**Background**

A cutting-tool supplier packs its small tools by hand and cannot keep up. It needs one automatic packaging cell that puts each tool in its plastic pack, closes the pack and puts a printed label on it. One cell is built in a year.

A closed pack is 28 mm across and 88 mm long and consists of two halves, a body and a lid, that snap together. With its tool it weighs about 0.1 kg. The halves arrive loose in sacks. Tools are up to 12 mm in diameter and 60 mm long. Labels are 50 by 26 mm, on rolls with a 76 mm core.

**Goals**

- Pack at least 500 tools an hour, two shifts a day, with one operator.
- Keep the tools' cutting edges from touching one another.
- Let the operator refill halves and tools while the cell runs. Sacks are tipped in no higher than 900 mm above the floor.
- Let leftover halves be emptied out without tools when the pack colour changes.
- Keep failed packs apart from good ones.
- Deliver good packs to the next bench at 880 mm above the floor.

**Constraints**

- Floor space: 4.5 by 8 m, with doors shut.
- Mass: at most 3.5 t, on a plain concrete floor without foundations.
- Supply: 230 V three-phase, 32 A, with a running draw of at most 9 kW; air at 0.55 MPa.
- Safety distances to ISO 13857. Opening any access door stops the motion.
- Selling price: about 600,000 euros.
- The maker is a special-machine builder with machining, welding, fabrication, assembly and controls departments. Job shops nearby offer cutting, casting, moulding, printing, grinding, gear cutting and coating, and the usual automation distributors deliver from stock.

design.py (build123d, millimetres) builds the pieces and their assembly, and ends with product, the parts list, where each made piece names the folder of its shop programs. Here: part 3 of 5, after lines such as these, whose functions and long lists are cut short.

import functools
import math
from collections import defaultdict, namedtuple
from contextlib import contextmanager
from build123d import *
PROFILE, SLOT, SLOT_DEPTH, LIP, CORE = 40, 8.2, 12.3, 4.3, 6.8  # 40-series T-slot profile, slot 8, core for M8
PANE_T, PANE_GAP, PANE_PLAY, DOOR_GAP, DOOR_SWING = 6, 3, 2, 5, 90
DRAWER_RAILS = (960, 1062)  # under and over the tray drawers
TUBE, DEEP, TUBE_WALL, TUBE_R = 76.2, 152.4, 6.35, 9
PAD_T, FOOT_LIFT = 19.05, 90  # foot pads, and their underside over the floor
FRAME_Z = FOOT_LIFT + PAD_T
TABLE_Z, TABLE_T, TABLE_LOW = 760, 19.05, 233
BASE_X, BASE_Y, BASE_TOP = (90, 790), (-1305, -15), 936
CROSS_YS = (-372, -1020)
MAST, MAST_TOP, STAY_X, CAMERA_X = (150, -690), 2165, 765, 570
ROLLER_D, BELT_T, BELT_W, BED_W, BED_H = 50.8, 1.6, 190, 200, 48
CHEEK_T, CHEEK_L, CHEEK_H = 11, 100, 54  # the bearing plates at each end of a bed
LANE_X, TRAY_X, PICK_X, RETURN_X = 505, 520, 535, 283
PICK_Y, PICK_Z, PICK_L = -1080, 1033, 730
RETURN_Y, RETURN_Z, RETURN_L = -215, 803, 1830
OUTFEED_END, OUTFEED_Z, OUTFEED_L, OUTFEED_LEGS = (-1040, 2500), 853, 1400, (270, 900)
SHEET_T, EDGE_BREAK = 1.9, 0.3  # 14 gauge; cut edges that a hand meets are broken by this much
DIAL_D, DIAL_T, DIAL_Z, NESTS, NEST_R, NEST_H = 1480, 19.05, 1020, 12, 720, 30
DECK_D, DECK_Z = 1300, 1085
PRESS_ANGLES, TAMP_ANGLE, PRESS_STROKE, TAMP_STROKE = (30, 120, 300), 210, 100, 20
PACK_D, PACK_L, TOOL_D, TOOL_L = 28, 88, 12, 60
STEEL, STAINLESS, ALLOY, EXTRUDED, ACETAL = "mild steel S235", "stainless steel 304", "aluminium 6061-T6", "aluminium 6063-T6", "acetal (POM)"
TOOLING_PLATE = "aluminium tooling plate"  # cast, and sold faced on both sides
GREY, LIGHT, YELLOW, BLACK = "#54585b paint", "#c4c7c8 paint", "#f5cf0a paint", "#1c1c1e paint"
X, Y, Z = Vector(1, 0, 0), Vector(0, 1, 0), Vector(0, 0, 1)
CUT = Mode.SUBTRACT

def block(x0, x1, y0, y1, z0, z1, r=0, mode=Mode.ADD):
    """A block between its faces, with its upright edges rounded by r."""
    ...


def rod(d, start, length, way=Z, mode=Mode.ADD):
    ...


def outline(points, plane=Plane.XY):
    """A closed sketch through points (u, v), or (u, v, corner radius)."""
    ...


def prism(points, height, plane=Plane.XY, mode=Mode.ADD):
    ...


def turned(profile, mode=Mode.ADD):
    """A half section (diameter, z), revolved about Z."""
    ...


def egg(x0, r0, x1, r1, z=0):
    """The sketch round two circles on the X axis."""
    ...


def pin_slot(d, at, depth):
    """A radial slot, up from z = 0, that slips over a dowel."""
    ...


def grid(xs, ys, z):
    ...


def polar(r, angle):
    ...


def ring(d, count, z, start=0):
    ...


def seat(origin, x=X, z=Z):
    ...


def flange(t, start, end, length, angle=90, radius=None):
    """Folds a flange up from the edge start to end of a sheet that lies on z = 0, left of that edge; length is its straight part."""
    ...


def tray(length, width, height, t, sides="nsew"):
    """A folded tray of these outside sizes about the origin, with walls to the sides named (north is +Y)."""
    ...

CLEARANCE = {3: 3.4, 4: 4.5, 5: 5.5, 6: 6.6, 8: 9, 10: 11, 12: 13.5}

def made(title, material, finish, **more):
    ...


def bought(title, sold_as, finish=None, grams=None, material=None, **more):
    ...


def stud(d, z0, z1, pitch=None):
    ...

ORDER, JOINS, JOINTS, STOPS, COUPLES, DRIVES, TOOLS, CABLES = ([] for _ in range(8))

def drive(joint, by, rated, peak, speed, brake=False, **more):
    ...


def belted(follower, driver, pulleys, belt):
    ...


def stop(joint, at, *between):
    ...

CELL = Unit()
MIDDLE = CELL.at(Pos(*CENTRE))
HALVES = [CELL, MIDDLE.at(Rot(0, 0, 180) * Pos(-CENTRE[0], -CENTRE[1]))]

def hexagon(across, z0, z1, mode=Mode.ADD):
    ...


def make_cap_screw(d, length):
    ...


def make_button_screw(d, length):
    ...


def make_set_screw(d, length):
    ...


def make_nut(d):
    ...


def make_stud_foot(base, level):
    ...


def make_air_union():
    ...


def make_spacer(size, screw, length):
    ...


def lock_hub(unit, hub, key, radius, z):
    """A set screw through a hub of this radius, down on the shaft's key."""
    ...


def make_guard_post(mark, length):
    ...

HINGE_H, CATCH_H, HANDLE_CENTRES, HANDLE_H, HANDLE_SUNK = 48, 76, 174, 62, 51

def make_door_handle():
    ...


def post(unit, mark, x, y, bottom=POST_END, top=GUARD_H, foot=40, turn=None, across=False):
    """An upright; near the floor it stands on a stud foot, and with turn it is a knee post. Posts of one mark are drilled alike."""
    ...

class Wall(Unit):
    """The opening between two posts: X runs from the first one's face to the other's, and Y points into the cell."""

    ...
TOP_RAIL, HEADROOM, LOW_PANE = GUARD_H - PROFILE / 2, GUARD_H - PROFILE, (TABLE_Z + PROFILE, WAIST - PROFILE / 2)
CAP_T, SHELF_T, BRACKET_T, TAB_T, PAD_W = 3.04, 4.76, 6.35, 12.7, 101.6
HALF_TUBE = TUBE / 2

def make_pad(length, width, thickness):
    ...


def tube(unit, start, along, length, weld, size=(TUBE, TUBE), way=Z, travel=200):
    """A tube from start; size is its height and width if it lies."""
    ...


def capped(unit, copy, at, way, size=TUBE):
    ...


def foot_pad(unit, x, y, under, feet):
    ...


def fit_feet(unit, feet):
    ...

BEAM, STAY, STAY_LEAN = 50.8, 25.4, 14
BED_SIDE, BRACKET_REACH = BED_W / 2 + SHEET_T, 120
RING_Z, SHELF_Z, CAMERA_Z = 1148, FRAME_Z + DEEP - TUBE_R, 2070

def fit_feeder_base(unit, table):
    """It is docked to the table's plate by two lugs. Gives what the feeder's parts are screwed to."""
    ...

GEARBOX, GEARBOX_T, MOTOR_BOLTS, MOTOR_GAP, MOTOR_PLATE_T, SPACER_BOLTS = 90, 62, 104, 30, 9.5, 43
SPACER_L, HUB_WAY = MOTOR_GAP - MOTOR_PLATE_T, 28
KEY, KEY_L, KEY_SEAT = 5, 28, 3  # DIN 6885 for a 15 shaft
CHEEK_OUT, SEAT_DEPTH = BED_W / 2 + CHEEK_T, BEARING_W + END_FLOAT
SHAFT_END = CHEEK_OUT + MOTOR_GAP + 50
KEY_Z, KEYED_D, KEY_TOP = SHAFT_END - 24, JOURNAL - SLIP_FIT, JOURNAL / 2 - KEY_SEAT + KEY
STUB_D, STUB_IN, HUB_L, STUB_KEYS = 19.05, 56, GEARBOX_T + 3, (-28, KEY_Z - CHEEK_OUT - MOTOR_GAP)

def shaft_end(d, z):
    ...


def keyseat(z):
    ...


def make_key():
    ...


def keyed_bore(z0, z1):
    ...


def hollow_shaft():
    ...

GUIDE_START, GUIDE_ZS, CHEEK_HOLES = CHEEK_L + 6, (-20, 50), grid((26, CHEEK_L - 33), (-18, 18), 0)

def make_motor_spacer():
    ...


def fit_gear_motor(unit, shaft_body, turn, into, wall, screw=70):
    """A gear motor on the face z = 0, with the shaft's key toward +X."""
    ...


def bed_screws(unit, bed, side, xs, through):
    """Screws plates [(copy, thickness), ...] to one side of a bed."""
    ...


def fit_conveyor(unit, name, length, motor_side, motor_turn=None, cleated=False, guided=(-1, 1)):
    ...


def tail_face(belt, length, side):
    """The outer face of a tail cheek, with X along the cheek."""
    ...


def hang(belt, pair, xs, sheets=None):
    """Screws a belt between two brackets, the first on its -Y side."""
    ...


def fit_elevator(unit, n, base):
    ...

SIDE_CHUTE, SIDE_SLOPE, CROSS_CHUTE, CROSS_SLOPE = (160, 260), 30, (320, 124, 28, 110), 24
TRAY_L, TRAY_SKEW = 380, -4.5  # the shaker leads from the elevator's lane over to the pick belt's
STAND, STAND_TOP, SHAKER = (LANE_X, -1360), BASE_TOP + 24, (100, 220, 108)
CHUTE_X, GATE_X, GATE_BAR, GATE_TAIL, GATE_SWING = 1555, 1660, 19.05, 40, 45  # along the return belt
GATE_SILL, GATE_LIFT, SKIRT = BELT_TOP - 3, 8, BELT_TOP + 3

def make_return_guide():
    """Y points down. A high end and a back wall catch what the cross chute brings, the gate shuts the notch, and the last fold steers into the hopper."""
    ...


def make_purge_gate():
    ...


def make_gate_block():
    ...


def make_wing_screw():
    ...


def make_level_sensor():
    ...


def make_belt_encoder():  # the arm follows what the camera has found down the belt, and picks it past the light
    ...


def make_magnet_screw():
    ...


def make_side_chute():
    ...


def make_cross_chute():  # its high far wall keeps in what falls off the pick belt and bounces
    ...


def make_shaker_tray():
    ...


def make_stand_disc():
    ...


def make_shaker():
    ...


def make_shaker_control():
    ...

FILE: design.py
@bought("Ring light", "square LED ring light 340, 24 V 40 W", "#2456a6 paint", 1200, "aluminium")
def make_ring_light():
    with BuildPart() as p:
        block(-170, 170, -170, 170, 0, 18, r=8)
        block(-135, 135, -135, 135, 0, 18, r=4, mode=CUT)
    return p.part


def camera_body():
    with BuildPart() as p:
        block(-22, 22, -BEAM / 2, BEAM / 2, -30, 30, r=3)
        turned([(0, -30), (30, -30), (30, -42), (36, -44), (36, -82), (30, -82), (28, -78), (0, -78)])
    return p.part


@bought("Camera", "vision camera 24 V 4 W with 25 mm lens", "black plastic", 260, "aluminium")
def make_camera():
    return camera_body()


@bought("Pack camera", "vision camera 24 V 4 W with 12 mm lens", "black plastic", 260, "aluminium")
def make_pack_camera():
    return camera_body()


def fit_purge(belt):
    """The side chute, and the gate that is swung across the return belt to run the feeder empty."""
    unit, t = belt.unit, SHEET_T
    chute = unit.put(make_side_chute, seat((CHUTE_X, -BED_SIDE - 2 * t, -14), Y) * Rot(0, -SIDE_SLOPE, 0) * Pos(0, 0, -2 * t), -Y)
    sheets = [(chute, t), (belt.guides[0], t)]
    bed_screws(unit, belt.bed, -1, [CHUTE_X - 90], sheets)
    bearer = unit.put(make_gate_block, seat((GATE_X, -BED_SIDE - t, 0), X, -Y))
    bed_screws(unit, belt.bed, -1, (GATE_X - 13, GATE_X + 13), [(bearer, GATE_BAR), *sheets])
    pivot = unit.at(Pos(GATE_X, -BED_SIDE - GATE_BAR / 2, GATE_SILL))
    gate, joint, top = pivot.joint(f"{belt.drive.body} gate", "hinge", (0, 0, GATE_LIFT + GATE_BAR / 2), -Z, range=[0, GATE_SWING]), JOINTS[-1], GATE_LIFT + GATE_BAR
    pivot.put((make_spacer, 25, 6, GATE_LIFT))
    bar = gate.put(make_purge_gate, seat((GATE_TAIL, 0, GATE_LIFT + GATE_BAR / 2), Z, -X))
    pivot.drill(bar, (0, 0, top), -Z, 6.1, GATE_BAR)
    pivot.drill(bearer, (0, 0, 0), -Z, 6, 20, 18)
    joint["holds_by"] = [pivot.put(make_wing_screw, Pos(0, 0, top)), bar]
    for end, guide in zip((0, GATE_SWING), belt.guides):
        stop(gate, end, bar, guide)

def fit_feeder(unit, n, table):
    base = fit_feeder_base(unit, table)
    with unit.aside("return belt", [-Z * 130, -Y * 2000]):
        back = fit_conveyor(unit.at(seat((RETURN_X, RETURN_Y, RETURN_Z), -Y)), f"return belt {n}", RETURN_L, 1, 0, guided=[1])
        back.guides.insert(0, back.unit.put(make_return_guide, seat((0, -BED_SIDE, 0), X, Y), -Y, 180))
        bed_screws(back.unit, back.bed, -1, (340, RETURN_L - GUIDE_START - 15), [(back.guides[0], SHEET_T)])
    with unit.aside("pick belt", [Z * 52, -Y * 1000]):
        pick = fit_conveyor(unit.at(seat((PICK_X, PICK_Y, PICK_Z), Y)), f"pick belt {n}", PICK_L, -1, 180)
        face = tail_face(pick, PICK_L, -1)
        face.drill(pick.tail, (0, 0, -0.5), -Z, 6, 14, 12)
        face.at(body=f"pick belt {n} tail").put(make_magnet_screw, Pos(0, 0, -0.5))
        face.at(Pos(0, 0, 3)).screws(make_button_screw, 5, 10, CHEEK_HOLES[:2], Z, [(face.put(make_belt_encoder), 3)], pick.cheeks["tail", -1], CHEEK_T)
    for y, toward, upper, lower in zip(CROSS_YS, (-1, 1), base["Pick"], base["Return"]):
        hang(back, lower, [RETURN_Y - y - toward * BRACKET_REACH])
        hang(pick, upper[::-1], [y + toward * BRACKET_REACH - PICK_Y])

    t, wall = SHEET_T, CROSS_YS[0] + HALF_TUBE
    slope = unit.at(Pos(LANE_X, wall + CROSS_CHUTE[1] / 2, 911) * Rot(0, -CROSS_SLOPE, 0))
    chute = slope.put(make_cross_chute, way=[X * 20, Y * 30, Z * 220])
    slope.screws(make_button_screw, 6, 12, [(x, t - CROSS_CHUTE[1] / 2, 16) for x in (-100, -30)], Y, [(chute, t)], base["cross"], TUBE_WALL, travel=70)

    x, y = STAND
    with unit.aside("stand disc", -Y, 900):
        disc = unit.put(make_stand_disc, Pos(x, y + 45, FOOT_LIFT - PAD_T))
        for u, v, _ in ring(330, 4, 0, 45):
            unit.drill(disc, (x + u, y + 45 + v, FOOT_LIFT), -Z, 8, PAD_T, PAD_T)
            unit.put((make_stud_foot, 70, FOOT_LIFT - PAD_T), Pos(x + u, y + 45 + v), -Z, 30)
    with unit.aside("shaker stand", [Z * 300, -Y * 700]):
        sole = unit.put((make_pad, 140, 96, TAB_T), Pos(x, y, FOOT_LIFT))
        upright = tube(unit, (x, y, FOOT_LIFT + TAB_T), Z, STAND_TOP - 2 * TAB_T - FOOT_LIFT, sole)
        shelf = unit.put((make_pad, 150, 260, TAB_T), Pos(TRAY_X, y + 80, STAND_TOP - TAB_T) * Rot(0, 0, TRAY_SKEW), weld=upright)
    unit.screws(make_cap_screw, 10, 35, grid((x - 56, x + 56), (y - 28, y + 28), FOOT_LIFT + TAB_T), Z, [(sole, TAB_T)], disc, PAD_T, travel=60)
    top = unit.at(Pos(TRAY_X, y + 80, STAND_TOP) * Rot(0, 0, TRAY_SKEW))
    shaker = top.put(make_shaker)
    top.screws(make_cap_screw, 6, 20, grid((-60, 60), (-30, 90), 12), Z, [(shaker, 12)], shelf, TAB_T, travel=120)
    pan = top.put(make_shaker_tray, Pos(0, 20, SHAKER[2]))
    top.screws(make_button_screw, 6, 12, grid([0], (-80, 80), SHAKER[2] + t), Z, [(pan, t)], shaker)
    side = unit.at(seat((x + HALF_TUBE, y - 5, 735), -Y, X))
    side.screws(make_button_screw, 6, 12, grid([0], (-95, 95), 3), Z, [(side.put(make_shaker_control), 3)], upright, TUBE_WALL)

    fit_elevator(unit, n, base)
    fit_purge(back)
    face = tail_face(back, RETURN_L, 1)
    face.at(Pos(0, 0, 3)).screws(make_button_screw, 5, 10, CHEEK_HOLES[2:], Z, [(face.put(make_level_sensor), 3)], back.cheeks["tail", 1], CHEEK_T)

    light = unit.put(make_ring_light, Pos(CAMERA_X, MAST[1], RING_Z))
    unit.screws(make_cap_screw, 6, 25, [(CAMERA_X - 152, MAST[1] + s, RING_Z + 18) for s in (-15, 15)], Z, [(light, 18)], base["light"], BRACKET_T)
    camera = unit.put(make_camera, Pos(CAMERA_X, MAST[1], CAMERA_Z), -Y)
    unit.screws(make_cap_screw, 4, 14, [(CAMERA_X + s, MAST[1] + BEAM / 2 + BRACKET_T, CAMERA_Z) for s in (-12, 12)], Y, [(base["camera"], BRACKET_T)], camera)
    return base


# ---------------------------------------------------------------- Outfeed

OUTFEED = seat((*OUTFEED_END, OUTFEED_Z), (1, -1, 0))
DROP, DRIVE_PLATE_T, DRIVE_SLIDE = 125, 8, 2  # from the outfeed's drive roller down to its motor, which slides to tension the belt
DRIVE_TEETH, DRIVE_PITCH, DRIVE_BELT_W, DRIVE_PULLEY_W, DRIVE_PULLEY_Z, GUARD_R, GUARD_DEPTH = 28, 5, 25, 28, 17, 31, 63
BRIDGE_XS, BRIDGE_BAR, BRIDGE_Z = (375, 950), 12.7, 88
LANE_XS, LANE_W, LANE_H = (200, 1101), 68, 50  # an arm reaches 850 through such an opening (ISO 13857)


@made("Leg plate", ALLOY, "aluminium")
def make_leg_plate():
    with BuildPart() as p:
        block(-35, 35, -140, 18, 0, BRACKET_T, r=8)
    return p.part


DRIVE_SLOTS = [(DROP + x, y) for x, y, _ in ring(MOTOR_BOLTS, 4, 0, 45)]


@made("Drive plate", ALLOY, "aluminium")
def make_drive_plate():
    h = GEARBOX / 2
    half = [(-GUARD_R, GUARD_R, 28), (DROP - h - 24, GUARD_R, 12), (DROP - h - 3, h, 8), (DROP + h + 3, h, 8)]
    with BuildPart() as p:
        prism(half + [(x, -y, r) for x, y, r in reversed(half)], DRIVE_PLATE_T)
        for x, d in ((0, 24), (DROP, HUB_WAY + 2 * DRIVE_SLIDE)):
            rod(d, (x, 0, 0), DRIVE_PLATE_T, mode=CUT)
        with BuildSketch():
            with Locations(DRIVE_SLOTS):
                SlotCenterToCenter(2 * DRIVE_SLIDE, CLEARANCE[5])
        extrude(amount=DRIVE_PLATE_T, mode=CUT)
    return p.part


@made("Belt guard", "ASA", "#d9d9d6 plastic")
def make_belt_guard():
    with BuildPart() as p:
        extrude(egg(0, GUARD_R, DROP, GUARD_R), GUARD_DEPTH, dir=Z)
        extrude(egg(0, GUARD_R - 3, DROP, GUARD_R - 3, 3), GUARD_DEPTH, dir=Z, mode=CUT)
        for x in (45, DROP - 45):
            rod(12, (x, 0, 0), GUARD_DEPTH)
    return p.part


@made("Stub shaft", STAINLESS, "stainless steel")
def make_stub_shaft():
    end = SHAFT_END - CHEEK_OUT - MOTOR_GAP
    with BuildPart() as p:
        turned([*((d, -z) for d, z in reversed(shaft_end(KEYED_D, STUB_IN))), (KEYED_D, 0), (STUB_D, 0), (STUB_D, 8), (KEYED_D, 8), *shaft_end(KEYED_D, end)])
        for z in STUB_KEYS:
            keyseat(z)
    return p.part


def pitch_d(teeth, pitch):
    return pitch * teeth / math.pi


def pulley_blank(teeth, pitch, width):
    """It has one flange, at z = 0; the two pulleys of a belt have theirs on opposite sides."""
    d = pitch_d(teeth, pitch)
    with BuildSketch() as section:
        Circle(d / 2)
        with PolarLocations(d / 2, teeth):
            Rectangle(0.74 * pitch, pitch / 2, mode=CUT)
    extrude(section.sketch, width)
    rod(d + 4, (0, 0, 0), 1)


@bought("Outfeed pulley", f"timing pulley 5GT {DRIVE_TEETH} teeth for a {DRIVE_BELT_W} belt, with one flange, keyed bore 15", "aluminium", 100, "aluminium")
def make_outfeed_pulley():
    with BuildPart() as p:
        pulley_blank(DRIVE_TEETH, DRIVE_PITCH, DRIVE_PULLEY_W)
        keyed_bore(0, DRIVE_PULLEY_W)
    return p.part


@bought("Outfeed drive belt", f"timing belt 5GT {DRIVE_BELT_W} wide, {2 * DROP + DRIVE_TEETH * DRIVE_PITCH} long", "black rubber", 40, "rubber CR")
def make_outfeed_drive_belt():
    r = pitch_d(DRIVE_TEETH, DRIVE_PITCH) / 2
    with BuildPart() as p:
        extrude(egg(0, r + 2, DROP, r + 2, 1.5), DRIVE_BELT_W, dir=Z)
        extrude(egg(0, r, DROP, r, 1.5), DRIVE_BELT_W, dir=Z, mode=CUT)
    return p.part


@made("Outfeed bridge", ALLOY, "aluminium")
def make_outfeed_bridge():
    half = [(BED_SIDE, BRIDGE_Z, 2), (BED_SIDE, -14), (BED_SIDE + BRIDGE_BAR, -14), (BED_SIDE + BRIDGE_BAR, BRIDGE_Z + BRIDGE_BAR, 3)]
    with BuildPart() as p:
        prism(half + [(-x, *rest) for x, *rest in reversed(half)], BRIDGE_BAR)
    return p.part


@made("Outfeed tunnel", STAINLESS, "stainless steel")
def make_outfeed_tunnel():
    with BuildPart() as p:
        tray(LANE_XS[1] - LANE_XS[0], LANE_W, LANE_H, SHEET_T, "ns")
    return p.part


@made("Sill filler", ALLOY, "aluminium")
def make_sill_filler():  # it narrows the slot under the belt
    with BuildPart() as p:
        block(-17, 17, -BED_W / 2, BED_W / 2, 0, TAB_T, r=3)
    return p.part


@made("Outfeed tie", STAINLESS, "stainless steel")
def make_outfeed_tie():  # it keeps the narrow stands from tipping
    with BuildPart() as p:
        tray(56, PROFILE, OUTFEED_Z + 14 - TABLE_Z - PROFILE, SHEET_T, "s")
    return p.part


def fit_stub(unit):
    """A keyed stub shaft in a gear motor's hub, whose face is z = 0; an end screw draws its shoulder against the hub."""
    with unit.aside("stub shaft", Z, 70):
        stub = unit.put(make_stub_shaft)
        for z in STUB_KEYS:
            unit.put(make_key, seat((KEY_TOP - KEY, 0, z), Z, X), X, 20, press=stub)
    unit.put((make_spacer, 25, 6, 8), Pos(0, 0, -HUB_L - 8), -Z, 20)
    unit.screws(make_cap_screw, 6, 25, [(0, 0, -HUB_L - 8)], -Z, [(None, HUB_L + 8 - STUB_IN)], stub)


def fit_outfeed(wall):
    unit, top, outside = CELL.at(OUTFEED), OUTFEED_Z - 40, BED_SIDE + BRACKET_T
    (sill, across, _), level = (OUTFEED.inverse() * wall.place).position, LOW_PANE[0] - OUTFEED_Z  # where it crosses the guard's bottom rail, and is tied to it
    unit.slot_screws(grid([sill], (-70, 70), level + TAB_T), Z, Y, unit.put(make_sill_filler, Pos(sill, 0, level)), TAB_T)
    with unit.aside("outfeed", -X, 400):
        belt = fit_conveyor(unit, "outfeed", OUTFEED_L, 1)
        face = unit.at(seat((0, CHEEK_OUT + SPACER_L, 0), X, Y))  # Y points down
        spacer, plate = face.put(make_motor_spacer, Pos(0, 0, -SPACER_L), Z, 90), face.put(make_drive_plate, Rot(0, 0, 90), Z, 70)
        face.screws(make_cap_screw, 5, 35, ring(SPACER_BOLTS, 4, DRIVE_PLATE_T, 45), Z, [(plate, DRIVE_PLATE_T), (spacer, SPACER_L)], belt.cheeks["drive", 1], CHEEK_T, sunk=4)
        shaft, head, motor = face.joint("outfeed motor", "hinge", (0, DROP, -30), Z, Pos(0, DROP)), face.at(body=belt.drive.body), face.at(Pos(0, DROP))
        drive(shaft, fit_gear_motor(motor.at(seat((0, 0, 0), X, -Z)), shaft.body, 0, None, None, 80), 14, 25, 345)
        motor.put_all((make_nut, 5), ring(MOTOR_BOLTS, 4, DRIVE_PLATE_T, 45), Z, 15)
        fit_stub(shaft)
        z = DRIVE_PULLEY_Z
        pulleys, loop = [head.put(make_outfeed_pulley, Pos(0, 0, z))], face.put(make_outfeed_drive_belt, seat((0, 0, z), Y))
        pulleys.append(shaft.put(make_outfeed_pulley, seat((0, 0, z + DRIVE_PULLEY_W), X, -Z)))
        for turning, pulley in zip((head, shaft), pulleys):
            lock_hub(turning, pulley, KEY_TOP, pitch_d(DRIVE_TEETH, DRIVE_PITCH) / 2, z + DRIVE_PULLEY_W / 2)
        belted(head, shaft, pulleys, loop)
        guard = face.put(make_belt_guard, seat((0, 0, DRIVE_PLATE_T + GUARD_DEPTH), Y, -Z))
        face.screws(make_cap_screw, 5, 70, grid([0], (45, DROP - 45), DRIVE_PLATE_T + GUARD_DEPTH), Z, [(guard, GUARD_DEPTH)], plate, DRIVE_PLATE_T)
        for x in OUTFEED_LEGS:
            floor, plates = unit.at(Pos(x, 0, -OUTFEED_Z)), []
            with floor.aside("stand", -Z, 60):
                Wall(*(post(floor, "S", 0, side * (outside + PROFILE / 2), FOOT_LIFT - PAD_T, top, foot=70) for side in (-1, 1))).rails(190, top - 130, top=top)
                for side in (-1, 1):
                    plates.append(unit.put(make_leg_plate, seat((x, side * BED_SIDE, 0), -X * side, Y * side), -Y * side))
                    unit.slot_screws([(x, side * BED_SIDE, z) for z in (-65, -120)], -Y * side, Z, plates[-1], BRACKET_T)
            hang(belt, plates, (x - 20, x + 20))
    for side, guide in zip((-1, 1), belt.guides):
        angle = unit.put(make_outfeed_tie, seat((sill, side * (BED_SIDE + PROFILE / 2), level), X * side), -X, 80)
        unit.slot_screws([(sill, side * (BED_SIDE + 24), level + SHEET_T)], Z, Y, angle, SHEET_T)
        bed_screws(unit, belt.bed, side, [sill], [(angle, SHEET_T), (guide, SHEET_T)])
    roof, over_guide = SKIRT + LANE_H, GUIDE_ZS[1] + 3
    corners = (LANE_W / 2, roof), (LANE_W / 2, SKIRT), (BED_W / 2 - 3, SKIRT), (BED_W / 2 - 3, over_guide), (BED_W / 2 + 8, over_guide)
    wall.pane(*LOW_PANE, notch=("Outfeed", across, [(out, OUTFEED_Z + z) for out, z in corners]), way=[-Y * 45, Z * 140])
    with unit.aside("outfeed tunnel", [Z * 40, -X * 20, Z * 100]):
        lane = unit.put(make_outfeed_tunnel, seat((sum(LANE_XS) / 2, 0, roof), X, -Z))
        unit.put_all((make_spacer, 25, 6, round(BRIDGE_Z - roof)), grid(BRIDGE_XS, [0], roof))
        bridges = unit.put_all(make_outfeed_bridge, [seat((x - BRIDGE_BAR / 2, 0, 0), Y, X) for x in BRIDGE_XS], Z, 120)
        for x, bridge in zip(BRIDGE_XS, bridges):
            unit.screws(make_button_screw, 6, 22, [(x, 0, roof - SHEET_T)], -Z, [(lane, SHEET_T), (None, BRIDGE_Z - roof)], bridge, BRIDGE_BAR, travel=70)
    for x, bridge in zip(BRIDGE_XS, bridges):
        for side, guide in zip((-1, 1), belt.guides):
            bed_screws(unit, belt.bed, side, [x], [(bridge, BRIDGE_BAR), (guide, SHEET_T)])


# ---------------------------------------------------------------- Dial and presses

INDEXER = "roller-cam index table with 750 W brake servo motor and hollow output flange"
CYLINDER = "guided pneumatic cylinder, bore 25, stroke {}, with two switches"
NEST_TOP, POCKET_DEPTH, POCKET_PLAY, LEAD_IN, NEST_DOWELS = DIAL_Z + DIAL_T + NEST_H, 14, 0.4, 2, grid([-24], (-46, 46), 0)
POCKET_FLOOR, DIAL_DOWELS, DECK_DOWELS = NEST_TOP - POCKET_DEPTH, ring(360, 2, 0, 22.5), ring(180, 2, 0)
DIAL_SLOT, DECK_SLOT = (8, DIAL_DOWELS[1], DIAL_T), (10, DECK_DOWELS[1], DIAL_T)  # dowel, place, depth
CYLINDER_T, CYLINDER_ENDS, SLIDE_T, PUNCH_L, PUNCH_NOSE, PUNCH_CLEAR = 42, 50, 12, 50, (10, 25), 0.5  # with no work under it, a punch stops just over the pocket's floor
ANVIL_D, ANVIL_H, ANVIL_GAP = 38.1, 235, 0.5  # each rest screw is set with a feeler gauge, just clear of the lowest point of the turning rim
REST_H = DIAL_Z - ANVIL_GAP - ANVIL_H - TABLE_Z
REST_HEAD, REST_END = REST_H - 7.5, REST_H - 47.5  # ISO 4017 M12 x 40
HEAD_Z, REEL_LIFT, WEB_W = 1052, TAB_T + 4, 50  # the labeller's deck, its reels over it, and the label web
PEEL_TOP, PEEL_EDGE, PAD_GAP, TAMP_PAD = HEAD_Z + REEL_LIFT + CAP_T + WEB_W / 2, 15, 0.6, (28, 54, 30)  # the pad waits level with the peel edge

# Each column: its foot's level, how far its foot's near and far edges stand back from the ram, the cylinder's underside, its screws' heights and its spacers
Column = namedtuple("Column", "level near far z rows spacer stroke")
COLUMNS = {"Press": Column(DECK_Z + DIAL_T, 90, 220, POCKET_FLOOR + PUNCH_CLEAR + PRESS_STROKE + PUNCH_L + SLIDE_T, (40, 110), 0, PRESS_STROKE),
           "Tamp": Column(TABLE_Z, 90, 210, PEEL_TOP + PAD_GAP + TAMP_PAD[2] + SLIDE_T, (30, 58), 12, TAMP_STROKE)}


@bought("Index table", INDEXER, "#3a3d40 paint", 125000, "cast iron")
def make_index_table():
    top = DIAL_Z - TABLE_Z
    with BuildPart() as p:
        block(-250, 250, -250, 250, 0, 25, r=25)
        rod(460, (0, 0, 25), top - 65)
        rod(240, (0, 0, 0), top + DIAL_T)
        rod(120, (0, 0, 0), top + DIAL_T, mode=CUT)
        block(150, 330, -170, 110, 30, 190, r=12)
        rod(130, (260, -170, 110), 240, -Y)
    return p.part


@bought("Index flange", INDEXER, "steel", 26000, "steel")
def make_index_flange():
    with BuildPart() as p:
        turned([(240.06, -39.95), (420, -39.95), (420, 0), (280, 0), (280, 8), (240.06, 8)])
    return p.part


@made("Dial", TOOLING_PLATE, "aluminium")
def make_dial():
    with BuildPart() as p:
        rod(DIAL_D, (0, 0, 0), DIAL_T)
        rod(280.6, (0, 0, 0), DIAL_T, mode=CUT)
        for at in ring(860, 6, 0):
            rod(280, at, DIAL_T, mode=CUT)
        pin_slot(*DIAL_SLOT)
    return p.part


@made("Press deck", TOOLING_PLATE, "aluminium")
def make_press_deck():
    with BuildPart() as p:
        rod(DECK_D, (0, 0, 0), DIAL_T)
        rod(100, (0, 0, 0), DIAL_T, mode=CUT)
        pin_slot(*DECK_SLOT)
    return p.part


def nest_pocket():
    """The pack's bed, crossed by room for the fingers."""
    quarter = [(33, 15, 7), ((PACK_D + POCKET_PLAY) / 2, 15, 4), ((PACK_D + POCKET_PLAY) / 2, PACK_L / 2 + POCKET_PLAY, 7)]
    half = quarter + [(-x, y, r) for x, y, r in reversed(quarter)]
    return outline(half + [(-x, -y, r) for x, y, r in half])


@made("Nest", ACETAL, "white plastic")
def make_nest():
    with BuildPart() as p:
        block(-60, 40, -55, 55, 0, NEST_H, r=8)
        extrude(nest_pocket().moved(Pos(0, 0, NEST_H)), POCKET_DEPTH, dir=-Z, mode=CUT)
        chamfer(p.faces().sort_by(Axis.Z)[-1].inner_wires()[0].edges(), LEAD_IN)
    return p.part


@made("{} column", ALLOY, lambda which: "aluminium" if which == "Press" else "#3a3d40 paint")
def make_column(which):
    level, near, far, z = COLUMNS[which][:4]
    chin = z - level + 20
    with BuildPart() as p:
        prism([(near, 0), (far, 0), (far - 40, chin + 110, 20), (-42, chin + 110, 6), (-42, chin, 6), (near, chin, 25)], DIAL_T)
    return p.part


def cylinder(stroke):
    length = stroke + CYLINDER_ENDS
    with BuildPart() as p:
        block(-46, 46, -CYLINDER_T / 2, CYLINDER_T / 2, 0, length, r=4)
        for x in (-33, 33):
            rod(12.06, (x, 0, 0), length, mode=CUT)
        rod(10.06, (0, 0, 0), 20, mode=CUT)
        rod(25.06, (0, 0, 20), stroke + 12, mode=CUT)
    return p.part


def cylinder_slide(stroke):
    with BuildPart() as p:
        block(-45, 45, -19, 19, -SLIDE_T, 0, r=4)
        for x in (-33, 33):
            rod(12, (x, 0, 0), stroke + CYLINDER_ENDS + 15)
        rod(10, (0, 0, 0), stroke + 20)
        rod(25, (0, 0, stroke + 20), 12)
    return p.part


@bought("Cylinder", CYLINDER.format(PRESS_STROKE), "#2f3032 paint", 1250, "aluminium")
def make_cylinder():
    return cylinder(PRESS_STROKE)


@bought("Cylinder slide", CYLINDER.format(PRESS_STROKE), "steel", 520, "steel")
def make_cylinder_slide():
    return cylinder_slide(PRESS_STROKE)


@bought("Tamp cylinder", CYLINDER.format(TAMP_STROKE), "#2f3032 paint", 620, "aluminium")
def make_tamp_cylinder():
    return cylinder(TAMP_STROKE)


@bought("Tamp slide", CYLINDER.format(TAMP_STROKE), "steel", 350, "steel")
def make_tamp_slide():
    return cylinder_slide(TAMP_STROKE)


@made("Punch", ACETAL, "white plastic")
def make_punch():
    """Its nose reaches down into the open pack."""
    d, length = PUNCH_NOSE
    with BuildPart() as p:
        turned([(0, 0), (d - 1, 0), (d, 0.5), (d, length), (31.75, length + 6), (31.75, PUNCH_L - 1), (29.75, PUNCH_L), (0, PUNCH_L)])
    return p.part


@made("Tamp pad", ACETAL, "white plastic")
def make_tamp_pad():
    """Its face is the top; two galleries join the suction holes."""
    with BuildPart() as p:
        block(-TAMP_PAD[0] / 2, TAMP_PAD[0] / 2, -TAMP_PAD[1] / 2, TAMP_PAD[1] / 2, 0, TAMP_PAD[2], r=1)
    return p.part


PAD_PORTS = grid((-8, 8), [TAMP_PAD[1] / 2], 12 - SLIDE_T - TAMP_PAD[2])


@made("Anvil", STEEL, "blackened steel")
def make_anvil():
    with BuildPart() as p:
        turned([(0, 0), (ANVIL_D - 1, 0), (ANVIL_D, 0.5), (ANVIL_D, ANVIL_H - 1), (ANVIL_D - 2, ANVIL_H), (0, ANVIL_H)])
    return p.part


@bought("Rest screw", "adjustable rest screw M12 x 40 with hardened hexagon head and lock nut", "blackened steel", 65, "steel", threads=stud(12, 0, REST_END))
def make_rest_screw():
    with BuildPart() as p:
        rod(12, (0, 0, REST_END), REST_HEAD - REST_END)
        hexagon(18, REST_HEAD, REST_H)
        hexagon(18, 0, 10.8)  # its lock nut, drawn in one with it as set
    return p.part


def fit_anvil(angle, plate):
    """It stands under the dial's rim, and takes a ram's force into the table."""
    unit = MIDDLE.at(Pos(*polar(NEST_R, angle), TABLE_Z))
    unit.drill(plate, (0, 0, 0), -Z, 8, TABLE_T, TABLE_T)
    unit.put((make_set_screw, 8, 25), Pos(0, 0, 13), Z, 30)
    anvil = unit.put(make_anvil, travel=30)
    unit.drill(anvil, (0, 0, 0), Z, 8, 20, 17)
    unit.drill(anvil, (ANVIL_D / 2, 0, 120), -X, 8, ANVIL_D)  # for a tommy bar
    unit.drill(anvil, (0, 0, ANVIL_H), -Z, 12, 35, 30)
    unit.put(make_rest_screw, Pos(0, 0, ANVIL_H), Z, 30)


def fit_punch(ram, slide):
    ram.drill(slide, (0, 0, -SLIDE_T), Z, 8, 15, 12)
    ram.put((make_set_screw, 8, 25), seat((0, 0, -SLIDE_T - 15), X, -Z), -Z, 30)
    ram.drill(ram.put(make_punch, Pos(0, 0, -SLIDE_T - PUNCH_L), -Z, 30), (0, 0, -SLIDE_T), -Z, 8, 20, 17)


def fit_tamp_pad(ram, slide):
    pad, face = ram.put(make_tamp_pad, seat((0, 0, -SLIDE_T), X, -Z), -Z, 30), -SLIDE_T - TAMP_PAD[2]
    ram.screws(make_cap_screw, 5, 35, grid([0], (-12, 12), face), -Z, [(pad, TAMP_PAD[2])], slide, SLIDE_T, sunk=6)
    for x, y, z in PAD_PORTS:
        ram.drill(pad, (x, y, z), -Y, 8, TAMP_PAD[1] - 8, 14)
        ram.put(make_air_union, seat((x, y, z), X, Y), Y, 15)
        for p in grid([x], (-16.5, -5.5, 5.5, 16.5), face):
            ram.drill(pad, p, Z, 2, z - face)


def fit_press(name, which, angle, plate, thickness):
    """A guided cylinder over the nest at angle; a press stands on the deck, the labeller's tamp on the table. Gives its column."""
    press, c, y = which == "Press", COLUMNS[which], CYLINDER_T / 2
    unit, face = MIDDLE.at(Rot(0, 0, angle) * Pos(NEST_R, 0) * Rot(0, 0, 180 * press)), -y - c.spacer
    ram, points = unit.joint(name, "slide", (0, 0, c.z), -Z, Pos(0, 0, c.z), range=[0, c.stroke]), [(x, y, c.z + s) for x in (-20, 20) for s in c.rows]
    body, slide, fit_tool = (make_cylinder, make_cylinder_slide, fit_punch) if press else (make_tamp_cylinder, make_tamp_slide, fit_tamp_pad)
    with unit.aside("press"):
        column = unit.put((make_column, which), seat((0, face, c.level), X, -Y))
        if c.spacer:
            unit.put_all((make_spacer, 10, 5, c.spacer), [seat((x, face, z), X, Y) for x, _, z in points], Y)
        parts = [unit.put(body, Pos(0, 0, c.z), Y), ram.put(slide, way=None)]
        unit.screws(make_cap_screw, 5, 40 if press else 70, points, Y, [(parts[0], CYLINDER_T), (None, c.spacer)], column, DIAL_T, sunk=16 * press)
        fit_tool(ram, parts[1])
    unit.screws(make_cap_screw, 8, 35, [(x, face - DIAL_T / 2, c.level - thickness) for x in (c.near + 20, c.far - 20)], -Z, [(plate, thickness)], column)
    drive(ram, parts, 270, 270, 300)
    for end in (0, c.stroke):
        stop(ram, end, *parts)
    return column


INSPECT_ANGLE, EYE_X = 180, 525
PACK_EYE = MIDDLE.at(Rot(0, 0, INSPECT_ANGLE) * Pos(NEST_R, 0, NEST_TOP) * Rot(0, -30, 0) * Pos(0, 0, 2 * (NEST_R - EYE_X)))  # it looks down at the lid seam, 30 degrees off the upright


@made("Camera column", ALLOY, "aluminium")
def make_camera_column():
    with BuildPart() as p:
        prism([(-45, 0), (45, 0), (45, 335, 8), (-45, 335, 8)], DIAL_T)
    return p.part


def fit_pack_camera(deck):
    """It looks past the deck's rim at the free station, and sees each pack's label and the inner side of its lid seam."""
    unit, face = MIDDLE.at(Rot(0, 0, INSPECT_ANGLE)), -BEAM / 2
    with unit.aside("pack camera"):
        column = unit.put(make_camera_column, seat((EYE_X, face, DECK_Z + DIAL_T), X, -Y))
        camera = PACK_EYE.put(make_pack_camera, way=Y)
        PACK_EYE.screws(make_cap_screw, 4, 14, grid((-12, 12), [face - DIAL_T], 0), -Y, [(column, DIAL_T)], camera, sunk=12.7)
    unit.screws(make_cap_screw, 8, 35, [(EYE_X + s, face - DIAL_T / 2, DECK_Z) for s in (-25, 25)], -Z, [(deck, DIAL_T)], column)


DECK_VALVES = Pos(-330, -330, DECK_Z + DIAL_T) * Rot(0, 0, -45)


def fit_dial(plates):
    dial = MIDDLE.joint("dial", "hinge", (0, 0, DIAL_Z - 20), Z, Pos(0, 0, DIAL_Z))
    parts = [MIDDLE.put(make_index_table, Pos(0, 0, TABLE_Z)), dial.put(make_index_flange, way=None)]
    for plate, y in zip(plates, (-220, 220)):
        MIDDLE.screws(make_cap_screw, 12, 40, grid((-220, 150), [y], TABLE_Z + 25), Z, [(parts[0], 25)], plate, TABLE_T, travel=300)
    drive(dial, parts, 250, 500, 60, True)
    for angle in (*PRESS_ANGLES, TAMP_ANGLE):
        fit_anvil(angle, plates[angle < 180])
    dial.dowels(8, 20, DIAL_DOWELS, parts[1], 13)
    disc = dial.put(make_dial)
    dial.dowel_holes(8, DIAL_DOWELS[:1], disc, DIAL_T)
    dial.screws(make_cap_screw, 10, 35, ring(360, 8, DIAL_T), Z, [(disc, DIAL_T)], parts[1])
    for k in range(NESTS):
        nest = dial.at(Rot(0, 0, 360 * k / NESTS) * Pos(NEST_R, 0, DIAL_T))
        nest.locating_pins(NEST_DOWELS, disc, DIAL_T)
        copy = nest.put(make_nest)
        nest.dowel_holes(8, NEST_DOWELS, copy, NEST_H)
        nest.screws(make_cap_screw, 6, 30, grid([-42], (-36, 36), NEST_H), Z, [(copy, NEST_H)], disc, DIAL_T, sunk=12)
    gap = DECK_Z - DIAL_Z - DIAL_T
    MIDDLE.at(Pos(0, 0, DIAL_Z + DIAL_T)).dowels(10, 80, DECK_DOWELS, parts[0], 21, 18)
    MIDDLE.put_all((make_spacer, 38, 10, gap), ring(180, 4, DIAL_Z + DIAL_T, 45))
    with MIDDLE.aside("deck"):
        deck = MIDDLE.put(make_press_deck, Pos(0, 0, DECK_Z))
        MIDDLE.at(Pos(0, 0, DECK_Z)).dowel_holes(10, DECK_DOWELS[:1], deck, DIAL_T)
        for k, angle in enumerate(PRESS_ANGLES):
            fit_press(f"press {k + 1}", "Press", angle, deck, DIAL_T)
        fit_pack_camera(deck)
        fit_valves(MIDDLE.at(DECK_VALVES), deck, DIAL_T)
    MIDDLE.screws(make_cap_screw, 10, 80, ring(180, 4, DECK_Z + DIAL_T, 45), Z, [(deck, DIAL_T), (None, gap)], parts[0])


# ---------------------------------------------------------------- Labeller

VALVES = "valve manifold with six 5/2 solenoid valves 24 V and eight sensor inputs"
LABELLER = Pos(-600, 335) * Rot(0, 0, -13)
LIFT_Z, REEL_AT, REEL_D, LINER_AT, LINER_D, CHUCK_H = FRAME_Z + TUBE + TAB_T, (-70, 250), 480, (290, 370), 260, 30
APRON, APRON_VALVES = seat((0, -45, HEAD_Z), X, -Y), Pos(-70, -190, TAB_T)
LIFT = "labeller lifting column with self-locking screw and handwheel"
REEL_BRAKE = "hollow-shaft magnetic hysteresis brake 0.5 N m, bore 15"
IDLER = "stud-mounted idler roller 20 x 56 on ball bearings, M6"
# The engine's platen draws the web off the braked reel. The web then twists flat on its long way to the tamp, and the slipping liner reel keeps it taut round the peel edge.
IDLER_D, ENGINE_AT, ENGINE_UNDER, WEB_ROLLERS, LINER_ROLLER = 20, (10, -35), 100, ((-270, 10), (-205, -25), (148, -25)), (120, 0)
TAMP = MIDDLE.at(Rot(0, 0, TAMP_ANGLE) * Pos(NEST_R, 0))
TAMP_FACE, PEEL_SCREWS, PEEL_ROLLER, EJECTOR_AT = -CYLINDER_T / 2 - COLUMNS["Tamp"].spacer, (105, 130), 165, (115, 1215)


@bought("Valve base", VALVES, "aluminium", 420, "aluminium")
def make_valve_base():
    with BuildPart() as p:
        block(-75, 75, -42, 42, 0, 18, r=3)
    return p.part


@bought("Valves", VALVES, "#8fb4d9 plastic", 380, "PA6")
def make_valves():
    with BuildPart() as p:
        block(-57, 57, -12, 12, 0, 6)
        for x in range(-50, 51, 20):
            block(x - 8, x + 8, -44, 44, 0, 30, r=2)
            for y in (-14, 14):
                rod(11, (x, y, 30), 12)
    return p.part


def fit_valves(unit, plate, wall):
    base = unit.put(make_valve_base)
    unit.put(make_valves, Pos(0, 0, 18), None)
    unit.screws(make_cap_screw, 5, 25, grid((-67, 67), [0], 18), Z, [(base, 18)], plate, wall)


@bought("Lifting column", LIFT, "#b5b5b2 paint", 21000, "aluminium")
def make_lifting_column():  # its slide, screw and handwheel are drawn fixed at the set height
    top = HEAD_Z - LIFT_Z
    with BuildPart() as p:
        block(-110, 250, -80, 80, 0, 15, r=8)
        block(-60, 65, -60, 60, 15, 475, r=6)
        block(70, 225, -30, 50, 15, 465, r=4)
        for x in range(95, 220, 35):
            block(x - 3, x + 3, -30, -24, 15, 465, mode=CUT)
        block(-45, 50, -45, 45, 475, top - 15, r=6)
        block(-35, 40, -35, 35, 15, top - 15, mode=CUT)
        block(-75, 80, -65, 65, top - 15, top, r=8)
        block(-150, -60, -45, 45, 85, 185, r=8)
        rod(24, (-105, 0, 185), 330)
        block(-125, -45, -25, 25, 500, 530)
        rod(20, (-105, -45, 135), 30, -Y)
    return p.part


@bought("Lift handwheel", LIFT, "black plastic", 90, "PA6")
def make_lift_handwheel():
    with BuildPart() as p:
        turned([(0, 0), (30, 0), (70, 10), (70, 22), (60, 26), (0, 26)])
    return p.part


@made("Labeller deck", ALLOY, "aluminium")
def make_labeller_deck():
    with BuildPart() as p:
        prism([(x, y, 25) for x, y in ((-310, -70), (250, -70), (250, 260), (345, 315), (345, 425), (-310, 425))], TAB_T)
        for at in (REEL_AT, LINER_AT):
            rod(HUB_WAY, (*at, 0), TAB_T, mode=CUT)
    return p.part


@made("Labeller apron", ALLOY, BLACK)
def make_labeller_apron():
    with BuildPart() as p:
        prism([(-300, 0), (-300, -185, 8), (-205, -185), (-205, -260, 8), (130, -260, 8), (130, 0)], TAB_T)
    return p.part


@bought("Air unit", "filter regulator with 24 V safety dump valve and gauge, G1/4", "aluminium", 650, "aluminium")
def make_air_unit():
    with BuildPart() as p:
        prism([(-62, -60), (62, -60), (62, 60, 35), (-62, 60, 35)], 6)
        block(-40, 40, -45, 0, 6, 46, r=4)
        rod(38, (0, 25, 6), 26)
    return p.part


def reel_disc(d):
    with BuildPart() as p:
        rod(d, (0, 0, 0), CAP_T)
        rod(22, (0, 0, 0), CAP_T, mode=CUT)
    return p.part


@made("Reel disc", "aluminium 5052-H32", "#3a3d40 paint")
def make_reel_disc():
    return reel_disc(REEL_D)


@made("Liner disc", "aluminium 5052-H32", "#3a3d40 paint")
def make_liner_disc():
    return reel_disc(LINER_D)


@bought("Reel chuck", "core chuck for 76 mm label cores with an adjustable slip clutch, 0.2 to 2 N m, keyed bore 15", "aluminium", 380, "aluminium")
def make_reel_chuck():
    with BuildPart() as p:
        turned([(0, 0), (76, 0), (76, CHUCK_H - 6), (68, CHUCK_H), (0, CHUCK_H)])
        keyed_bore(0, CHUCK_H)
    return p.part


@bought("Reel brake", REEL_BRAKE, "#2f3032 paint", 1300, "aluminium")
def make_reel_brake():
    with BuildPart() as p:
        turned([(26.06, 0), (GEARBOX, 0), (GEARBOX, GEARBOX_T), (26.06, GEARBOX_T)])
        rod(34.06, (0, 0, 19.97), 22.06, mode=CUT)
    return p.part


@bought("Reel brake hub", REEL_BRAKE, "steel", 220, "steel")
def make_reel_brake_hub():
    return hollow_shaft()


@bought("Label roll", "roll of labels 50 wide and 26 long on a 76 mm core", "white plastic", 5500, "card")
def make_label_roll():
    with BuildPart() as p:
        turned([(75.92, 0), (REEL_D - 30, 0), (REEL_D - 30, WEB_W), (75.92, WEB_W)])
    return p.part


@bought("Idler stud", IDLER, "steel", 35, "steel", threads=stud(6, 0, -10))
def make_idler_stud():
    with BuildPart() as p:
        turned([(0, -10), (6, -10), (6, 0), (14, 0), (14, 3.95), (8, 3.95), (8, 60.05), (14, 60.05), (14, 64), (0, 64)])
        hexagon(4, 61, 64, CUT)
    return p.part


@bought("Idler roller", IDLER, "aluminium", 40, "aluminium")
def make_idler_roller():
    with BuildPart() as p:
        turned([(8.06, 4), (IDLER_D, 4), (IDLER_D, 60), (8.06, 60)])
    return p.part


@bought("Print engine", "thermal label print engine with driven platen and gap sensor, 230 V 200 W", "#232426 paint", 9000, "steel")
def make_print_engine():
    """The roll lifts off its chuck under the overhang."""
    with BuildPart() as p:
        block(-55, 85, -28, 28, 0, 10, r=4)
        block(-25, 55, -28, 28, 10, ENGINE_UNDER, r=4)
        block(-55, 85, -2, 2, 5, WEB_W + 10, mode=CUT)  # the web's way past the print head
        block(-175, 165, -28, 150, ENGINE_UNDER, 178, r=8)
        block(-70, 0, -34, 55, 80, 203, r=6)
        for x in (60, 130):
            rod(40, (x, 60, 178), 22)
    return p.part


@bought("Ejector", "vacuum ejector with silencer, for 4 mm tube", "#b9b6ae plastic", 45, "PA6")
def make_ejector():
    with BuildPart() as p:
        block(-28, 28, -12, 12, 0, 14, r=2)
        rod(11, (10, 12, 7), 26, Y)
    return p.part


@made("Peel arm", STAINLESS, "stainless steel")
def make_peel_arm():
    edge, end = TAMP_FACE + 2 * SHEET_T, PEEL_SCREWS[1] + 12
    with BuildPart() as p:
        block(PEEL_EDGE, end, edge, WEB_W / 2 + 3, 0, SHEET_T)
        flange(SHEET_T, (PEEL_EDGE + 20, edge), (end, edge), 22)
    return p.part


def fit_idler(unit, plate, wall):
    unit.drill(plate, (0, 0, 0), -Z, 6, wall, wall)
    copy = unit.put(make_idler_stud, travel=15)
    unit.joint("idler " + copy.rpartition("-")[2], "hinge", (0, 0, 32), Z).put(make_idler_roller, way=None)


def fit_reel(reel, disc):
    fit_stub(reel)
    with reel.aside("reel"):
        disc, chuck = reel.put(disc, Pos(0, 0, REEL_LIFT)), reel.put(make_reel_chuck, Pos(0, 0, REEL_LIFT + CAP_T))
        reel.screws(make_button_screw, 4, 10, ring(56, 4, REEL_LIFT, 45), -Z, [(disc, CAP_T)], chuck)
    lock_hub(reel, chuck, KEY_TOP, 38, STUB_KEYS[1] + 6)
    return chuck

def fit_tamp(table):
    """The tamp, with the peel arm, its roller and the pad's ejector on its column."""
    column = fit_press("tamp", "Tamp", TAMP_ANGLE, table, TABLE_T)
    arm = TAMP.put(make_peel_arm, Pos(0, 0, PEEL_TOP - SHEET_T), X, 120)
    TAMP.screws(make_button_screw, 5, 10, [(x, TAMP_FACE + SHEET_T, PEEL_TOP + 14) for x in PEEL_SCREWS], Y, [(arm, SHEET_T)], column, DIAL_T)
    fit_idler(TAMP.at(seat((PEEL_ROLLER, TAMP_FACE, PEEL_TOP - IDLER_D / 2), X, Y)), column, DIAL_T)
    face = TAMP.at(seat((EJECTOR_AT[0], TAMP_FACE, EJECTOR_AT[1]), -X, Y))
    face.screws(make_cap_screw, 5, 25, grid((-20, 20), [0], 14), Z, [(face.put(make_ejector), 14)], column, DIAL_T)


def fit_labeller():
    unit, h, feet = CELL.at(LABELLER), HALF_TUBE, []
    z, top = FRAME_Z + h, HEAD_Z + TAB_T
    with unit.aside("labeller", -X, 400):
        sills = [tube(unit, (-310, y, z), X, 620, ()) for y in (0, 480)]
        spine = tube(unit, (0, h, z), Y, 480 - TUBE, sills)
        for sill, y in zip(sills, (0, 480)):
            for side in (-1, 1):
                capped(unit, sill, (side * 310, y, z), X * side)
                foot_pad(unit, side * 262, y, sill, feet)
                unit.drill(sill, (side * 262, y, FRAME_Z), Z, 20, TUBE_WALL)
        sole = unit.put((make_pad, 380, 220, TAB_T), Pos(70, 75, z + h), weld=[sills[0], spine])
        fit_feet(unit, feet)
        column = unit.put(make_lifting_column, Pos(0, 100, LIFT_Z))
        unit.put(make_lift_handwheel, seat((-105, 25, LIFT_Z + 135), X, -Y), None)
        unit.screws(make_cap_screw, 8, 25, grid((-90, 238), (40, 165), LIFT_Z + 15), Z, [(column, 15)], sole, TAB_T, travel=40)
        with unit.aside("labelling head"):
            deck = unit.put(make_labeller_deck, Pos(0, 0, HEAD_Z))
            face = unit.at(APRON)
            apron = face.put(make_labeller_apron)
            unit.screws(make_cap_screw, 6, 25, grid((-270, -150, 110), [-45 - TAB_T / 2], top), Z, [(deck, TAB_T)], apron)
            fit_valves(face.at(APRON_VALVES), apron, TAB_T)
            air = face.put(make_air_unit, Pos(-35, -72, TAB_T))
            face.screws(make_button_screw, 6, 16, grid((-85, 15), [-62], TAB_T + 6), Z, [(air, 6)], apron, TAB_T)
            reel, under = unit.joint("label reel", "hinge", (*REEL_AT, HEAD_Z - 30), Z, Pos(*REEL_AT, HEAD_Z)), unit.at(seat((*REEL_AT, HEAD_Z), X, -Z))
            brake = JOINTS[-1]["holds_by"] = [under.put(make_reel_brake), under.at(body=reel.body).put(make_reel_brake_hub, way=None)]
            under.screws(make_cap_screw, 5, 70, ring(74, 4, GEARBOX_T, 45), Z, [(brake[0], GEARBOX_T)], deck, TAB_T)
            chuck = fit_reel(reel, make_reel_disc)
            liner = unit.joint("liner reel", "hinge", (*LINER_AT, HEAD_Z - 30), Z, Pos(*LINER_AT, HEAD_Z))
            drive(liner, fit_gear_motor(unit.at(seat((*LINER_AT, HEAD_Z), X, -Z)), liner.body, 180, deck, TAB_T), 14, 25, 345)
            fit_reel(liner, make_liner_disc)
        unit.screws(make_cap_screw, 6, 25, grid((-60, 65), (50, 150), HEAD_Z - 15), -Z, [(column, 15)], deck, TAB_T, travel=60)
        for at in (*WEB_ROLLERS, LINER_ROLLER):
            fit_idler(unit.at(Pos(*at, top)), deck, TAB_T)
        engine = unit.put(make_print_engine, Pos(*ENGINE_AT, top), -Y, 300)
        unit.screws(make_cap_screw, 6, 20, grid((-32, 82), [-22], HEAD_Z), -Z, [(deck, TAB_T)], engine, 10)
    reel.put(make_label_roll, Pos(0, 0, REEL_LIFT + CAP_T), [Z * (CHUCK_H + 5), Y * 120, Z * 150], press=chuck)  # the chuck's spring blades grip the core


# ---------------------------------------------------------------- Reject bin

TUNNEL, TUNNEL_Y, REJECT_CHUTE, CHUTE_Y, CHUTE_SLOPE, CHUTE_LID = (185, 240, 150), -10, (150, 120, 40), 25, 26, (-80, 35)
BIN, BIN_LIFT = HALVES[1].at(Pos(1260, 125, TABLE_Z)), 42


@made("Bin tunnel", STAINLESS, "stainless steel")
def make_bin_tunnel():
    with BuildPart() as p:
        tray(*TUNNEL, SHEET_T, "ewn")
    return p.part


@made("Bin roof", STAINLESS, "stainless steel")
def make_bin_roof():
    w, l, notch = TUNNEL[0] / 2, TUNNEL[1] / 2, REJECT_CHUTE[1] / 2 + 1
    with BuildPart() as p:
        block(-w, w, TUNNEL_Y - l, TUNNEL_Y + l, 0, SHEET_T)
        block(-1, w, CHUTE_Y - notch, CHUTE_Y + notch, 0, SHEET_T, mode=CUT)
    return p.part


@made("Reject chute", STAINLESS, "stainless steel")
def make_reject_chute():  # it brings the bin within the outfeed arm's reach
    with BuildPart() as p:
        tray(*REJECT_CHUTE, SHEET_T, "ns")
    return p.part


@made("Chute lid", STAINLESS, "stainless steel")
def make_chute_lid():
    with BuildPart() as p:
        block(*CHUTE_LID, -REJECT_CHUTE[1] / 2, REJECT_CHUTE[1] / 2, 0, SHEET_T, r=2)
    return p.part


@bought("Reject bin", "open-front storage bin 220 x 140 x 125", "red plastic", 230, "PP")
def make_reject_bin():
    with BuildPart() as p:
        prism([(-90, 0), (110, 0), (110, 125), (-70, 125), (-110, 65)], 140, Plane.YZ.offset(-70))
        prism([(-88, 2.5), (107.5, 2.5), (107.5, 126), (-126, 126)], 135, Plane.YZ.offset(-67.5), CUT)
    return p.part


def fit_bin(wall, plate):
    """The bin slides into a closed tunnel, whose mouth is the only opening in its pane."""
    unit, lift, top = BIN, BIN_LIFT, BIN_LIFT + TUNNEL[2]
    points, slope = [(-77, -80, 0), (77, -80, 0), (-77, 90, 0), (-15, 90, 0)], unit.at(Pos(TUNNEL[0] / 2 - SHEET_T, CHUTE_Y, top) * Rot(0, -CHUTE_SLOPE, 0))
    unit.put_all((make_spacer, 25, 6, lift), points)
    with unit.aside("bin tunnel", [Y * 30, Z * 100]):
        tunnel = unit.put(make_bin_tunnel, Pos(0, TUNNEL_Y, lift))
        roof = unit.put(make_bin_roof, Pos(0, 0, top), weld=tunnel)
        slope.put(make_chute_lid, Pos(0, 0, REJECT_CHUTE[2]), weld=slope.put(make_reject_chute, Pos(35, 0), weld=tunnel))
    for x, y, _ in points:
        unit.drill(roof, (x, y, top), Z, 11, SHEET_T)  # for the screw and its driver
    unit.at(Pos(0, 0, lift + SHEET_T)).screws(make_cap_screw, 6, 50, points, Z, [(tunnel, SHEET_T), (None, lift)], plate, travel=220)
    wall.pane(*LOW_PANE, notch=("Bin", (wall.place.inverse() * unit.place).position.X, [(TUNNEL[0] / 2 - 2, TABLE_Z + top - 2)]))
    unit.put(make_reject_bin, Pos(0, -26, lift + SHEET_T), -Y, 250, rests=tunnel)


# ---------------------------------------------------------------- Tool drawers
# While the loader empties one tray, the other drawer is unlocked and its tray changed. In or out, a drawer's plate leaves a slot under 20 high (ISO 13857).

SLIDE = "flat-mounted telescopic slide 460, travel 410, 300 N"
DRAWER_LOCK = "coded safety switch 24 V with two channels and magnetic guard locking, 500 N"
DRAWER_XS, DRAWER_W, DRAWER_YS, DRAWER_TRAVEL, SLIDE_X, SLIDE_H = (175, 495), 300, (-28, 440), 410, 100, 16
SHELF_XS, SHELF_BACK, SHELF_POSTS = (10, 665), 485, grid((40, 435), [520], 0)
TRAY_SIZE, TRAY_Y, TRAY_PINS, TOOL_XS, TOOL_YS, TOOL_BED, FINGER_WAY = 290, 235, grid((-137, 137), [0], 0), range(-120, 121, 20), range(-105, 106, 70), 8, 6
DRAWER_SILL = DRAWER_RAILS[0] + PROFILE // 2
TOOL_TRAY_Z = DRAWER_SILL + 2 * TAB_T + SLIDE_H


@made("Drawer shelf", ALLOY, "aluminium")
def make_drawer_shelf():
    h = PROFILE / 2
    ears = [p for x, y, _ in reversed(SHELF_POSTS) for p in ((x + h, SHELF_BACK, 4), (x + h, y + h, 4), (x - h, y + h, 4), (x - h, SHELF_BACK, 4))]
    with BuildPart() as p:
        prism([(SHELF_XS[0], -h, 4), (SHELF_XS[1], -h, 4), (SHELF_XS[1], SHELF_BACK, 4), *ears, (SHELF_XS[0], SHELF_BACK, 4)], TAB_T)
    return p.part


@bought("Slide rail", SLIDE, "zinc steel", 700, "steel")
def make_slide_rail():
    with BuildPart() as p:
        block(-34, 34, -10, 450, 0, 3, r=3)
        block(-22, 22, -10, 450, 0, 9.95)
        block(-8.05, 8.05, 0, DRAWER_YS[1], 5, 10, mode=CUT)
        block(-13.05, 13.05, 0, DRAWER_YS[1], 1.95, 6.05, mode=CUT)
    return p.part


@bought("Slide runner", SLIDE, "zinc steel", 500, "steel")
def make_slide_runner():  # the member between rail and runner is not drawn
    with BuildPart() as p:
        block(-20, 20, -10, DRAWER_YS[1], 10, SLIDE_H)
        block(-8, 8, DRAWER_TRAVEL, DRAWER_YS[1], 6, 10)
        block(-13, 13, DRAWER_TRAVEL, DRAWER_YS[1], 2, 6)
    return p.part


@made("Drawer plate", ALLOY, "aluminium")
def make_drawer_plate():
    with BuildPart() as p:
        block(-DRAWER_W / 2, DRAWER_W / 2, *DRAWER_YS, 0, TAB_T, r=4)
    return p.part


@made("Drawer front", ALLOY, "aluminium")
def make_drawer_front():
    with BuildPart() as p:
        block(-DRAWER_W / 2 - 8, DRAWER_W / 2 + 8, -33, 33, 0, BRACKET_T, r=5)
    return p.part


@made("Drawer pane", "PC", "clear")
def make_drawer_pane(width):
    low, high = (z - DRAWER_SILL for z in DRAWER_RAILS)
    with BuildPart() as p:
        block(PANE_GAP, width - PANE_GAP, low - 17, high + 17, 0, PANE_T, r=3)
        for x in DRAWER_XS:
            block(x - DRAWER_W / 2 - 3, x + DRAWER_W / 2 + 3, TAB_T + 7, high - PROFILE / 2 - 1, 0, PANE_T, r=3, mode=CUT)
    return p.part


@bought("Drawer lock", DRAWER_LOCK, "red plastic", 300, "PA6")
def make_drawer_lock():
    with BuildPart() as p:
        block(-45, 45, 4, 38, 0, 4, r=3)
        block(-28, 28, 2, 38, 0, 46, r=3)
    return p.part


@bought("Lock armature", DRAWER_LOCK, "zinc steel", 90, "steel")
def make_lock_armature():
    with BuildPart() as p:
        prism([(-26, 0), (2, 0), (2, 16), (-6, 16), (-6, 4), (-26, 4)], 48, Plane.YZ.offset(-24))
    return p.part


@made("Tool tray", ACETAL, "black plastic")
def make_tool_tray():
    h = TRAY_SIZE / 2
    with BuildPart() as p:
        block(-h, h, -h, h, 0, TAB_T, r=10)
        for y in TOOL_YS:
            block(-h, h, y - 14, y + 14, TAB_T - FINGER_WAY, TAB_T, mode=CUT)  # room for the fingers
        with BuildSketch(Plane.XY.offset(TAB_T)):
            with Locations(grid(TOOL_XS, TOOL_YS, 0)):
                RectangleRounded(TOOL_D + 1, TOOL_L + 6, 5)
        extrude(amount=-TOOL_BED, mode=CUT)
    return p.part


def fit_drawers(wall, table):
    """Gives the frames of the trays."""
    top, trays, plates = wall.at(Pos(0, 0, DRAWER_SILL + TAB_T)), [], []
    legs = [wall.put((make_guard_post, "T", DRAWER_SILL - TABLE_Z), Pos(x, y, TABLE_Z), -Y, 200) for x, y, _ in SHELF_POSTS]
    shelf = top.put(make_drawer_shelf, Pos(0, 0, -TAB_T), -Y, 580)
    top.slot_screws(grid((22, 335, 650), [0], 0), Z, X, shelf, TAB_T)
    for copy, (x, y, _) in zip(legs, SHELF_POSTS):
        wall.screws(make_cap_screw, 8, 35, [(x, y, TABLE_Z - TABLE_T)], -Z, [(table, TABLE_T)], copy)
        top.screws(make_cap_screw, 8, 35, [(x, y, 0)], Z, [(shelf, TAB_T)], copy)
    for n, x in enumerate(DRAWER_XS, 1):
        bay, deck = top.at(Pos(x, 0)), SLIDE_H + TAB_T
        drawer, joint, slides = bay.joint(f"drawer {n}", "slide", (SLIDE_X, DRAWER_TRAVEL, 4), -Y, range=[0, DRAWER_TRAVEL]), JOINTS[-1], []
        for side in (-SLIDE_X, SLIDE_X):
            slides.append((bay.put(make_slide_rail, Pos(side, 0), -Y, 480), drawer.put(make_slide_runner, Pos(side, 0), None)))
            bay.screws(make_button_screw, 5, 10, grid((side - 28, side + 28), (45, 430), 3), Z, [(slides[-1][0], 3)], shelf, TAB_T)
        plate = drawer.put(make_drawer_plate, Pos(0, 0, SLIDE_H), -Y, 480)
        for side, (rail, runner) in zip((-SLIDE_X, SLIDE_X), slides):
            drawer.screws(make_cap_screw, 4, 18, grid([side], (45, 395), deck), Z, [(plate, TAB_T)], runner, 6)
        for end in (0, DRAWER_TRAVEL):
            stop(drawer, end, *slides[0])
        lock, armature = joint["holds_by"] = [bay.put(make_drawer_lock, Pos(0, DRAWER_YS[1])), drawer.put(make_lock_armature, Pos(0, DRAWER_YS[1], deck), None)]
        bay.screws(make_button_screw, 5, 16, grid((-37, 37), [DRAWER_YS[1] + 21], 4), Z, [(lock, 4)], shelf, TAB_T)
        drawer.screws(make_button_screw, 5, 16, grid((-14, 14), [DRAWER_YS[1] - 17], deck + 4), Z, [(armature, 4)], plate, TAB_T)
        trays.append(drawer.at(Pos(0, TRAY_Y, deck)))
        trays[-1].dowels(8, 20, TRAY_PINS, plate, TAB_T)
        pallet = trays[-1].put(make_tool_tray, rests=plate)
        for p in TRAY_PINS:
            trays[-1].drill(pallet, p, Z, 8.1, TAB_T)
        plates.append(plate)
    pane = wall.put((make_drawer_pane, wall.width), seat((0, -PROFILE / 2, DRAWER_SILL), X, -Y), -Y, 30)
    wall.slot_screws([(x, -PROFILE / 2 - PANE_T, z) for x in (30, 335, 660, wall.width - 30) for z in DRAWER_RAILS], -Y, X, pane, PANE_T)
    for drawer, plate in zip(trays, plates):
        edge = drawer.at(Pos(0, DRAWER_YS[0] - TRAY_Y, -TAB_T / 2))
        front, handle = edge.put(make_drawer_front, seat((0, 0, 0), X, -Y), -Y, 15), edge.put(make_door_handle, seat((0, -BRACKET_T, 0), -Z, X), -Y, 15)
        edge.screws(make_cap_screw, 6, 30, grid((-HANDLE_CENTRES / 2, HANDLE_CENTRES / 2), [-BRACKET_T - HANDLE_H], 0), -Y, [(handle, HANDLE_H), (front, BRACKET_T)], plate, sunk=HANDLE_SUNK)
    return trays


# ---------------------------------------------------------------- Cabinets and controllers

CABINET, CABINET_Y, CABINET_WALL = (690, 580, 200), -845, 2
ENCLOSURE = "steel enclosure 690 x 580 x 220 with door and two quarter-turn latches"
CABINET_SEAT = seat((BASE_X[1] + 2 - CABINET[2], CABINET_Y, FRAME_Z + DEEP + CABINET[1] / 2), Y, X)  # the middle of its back; Y is up
FUSE_STRIP = ("clip-on strip of fused terminals, 2 to 16 A", "grey plastic", 50, 70, 60, 150, -1)
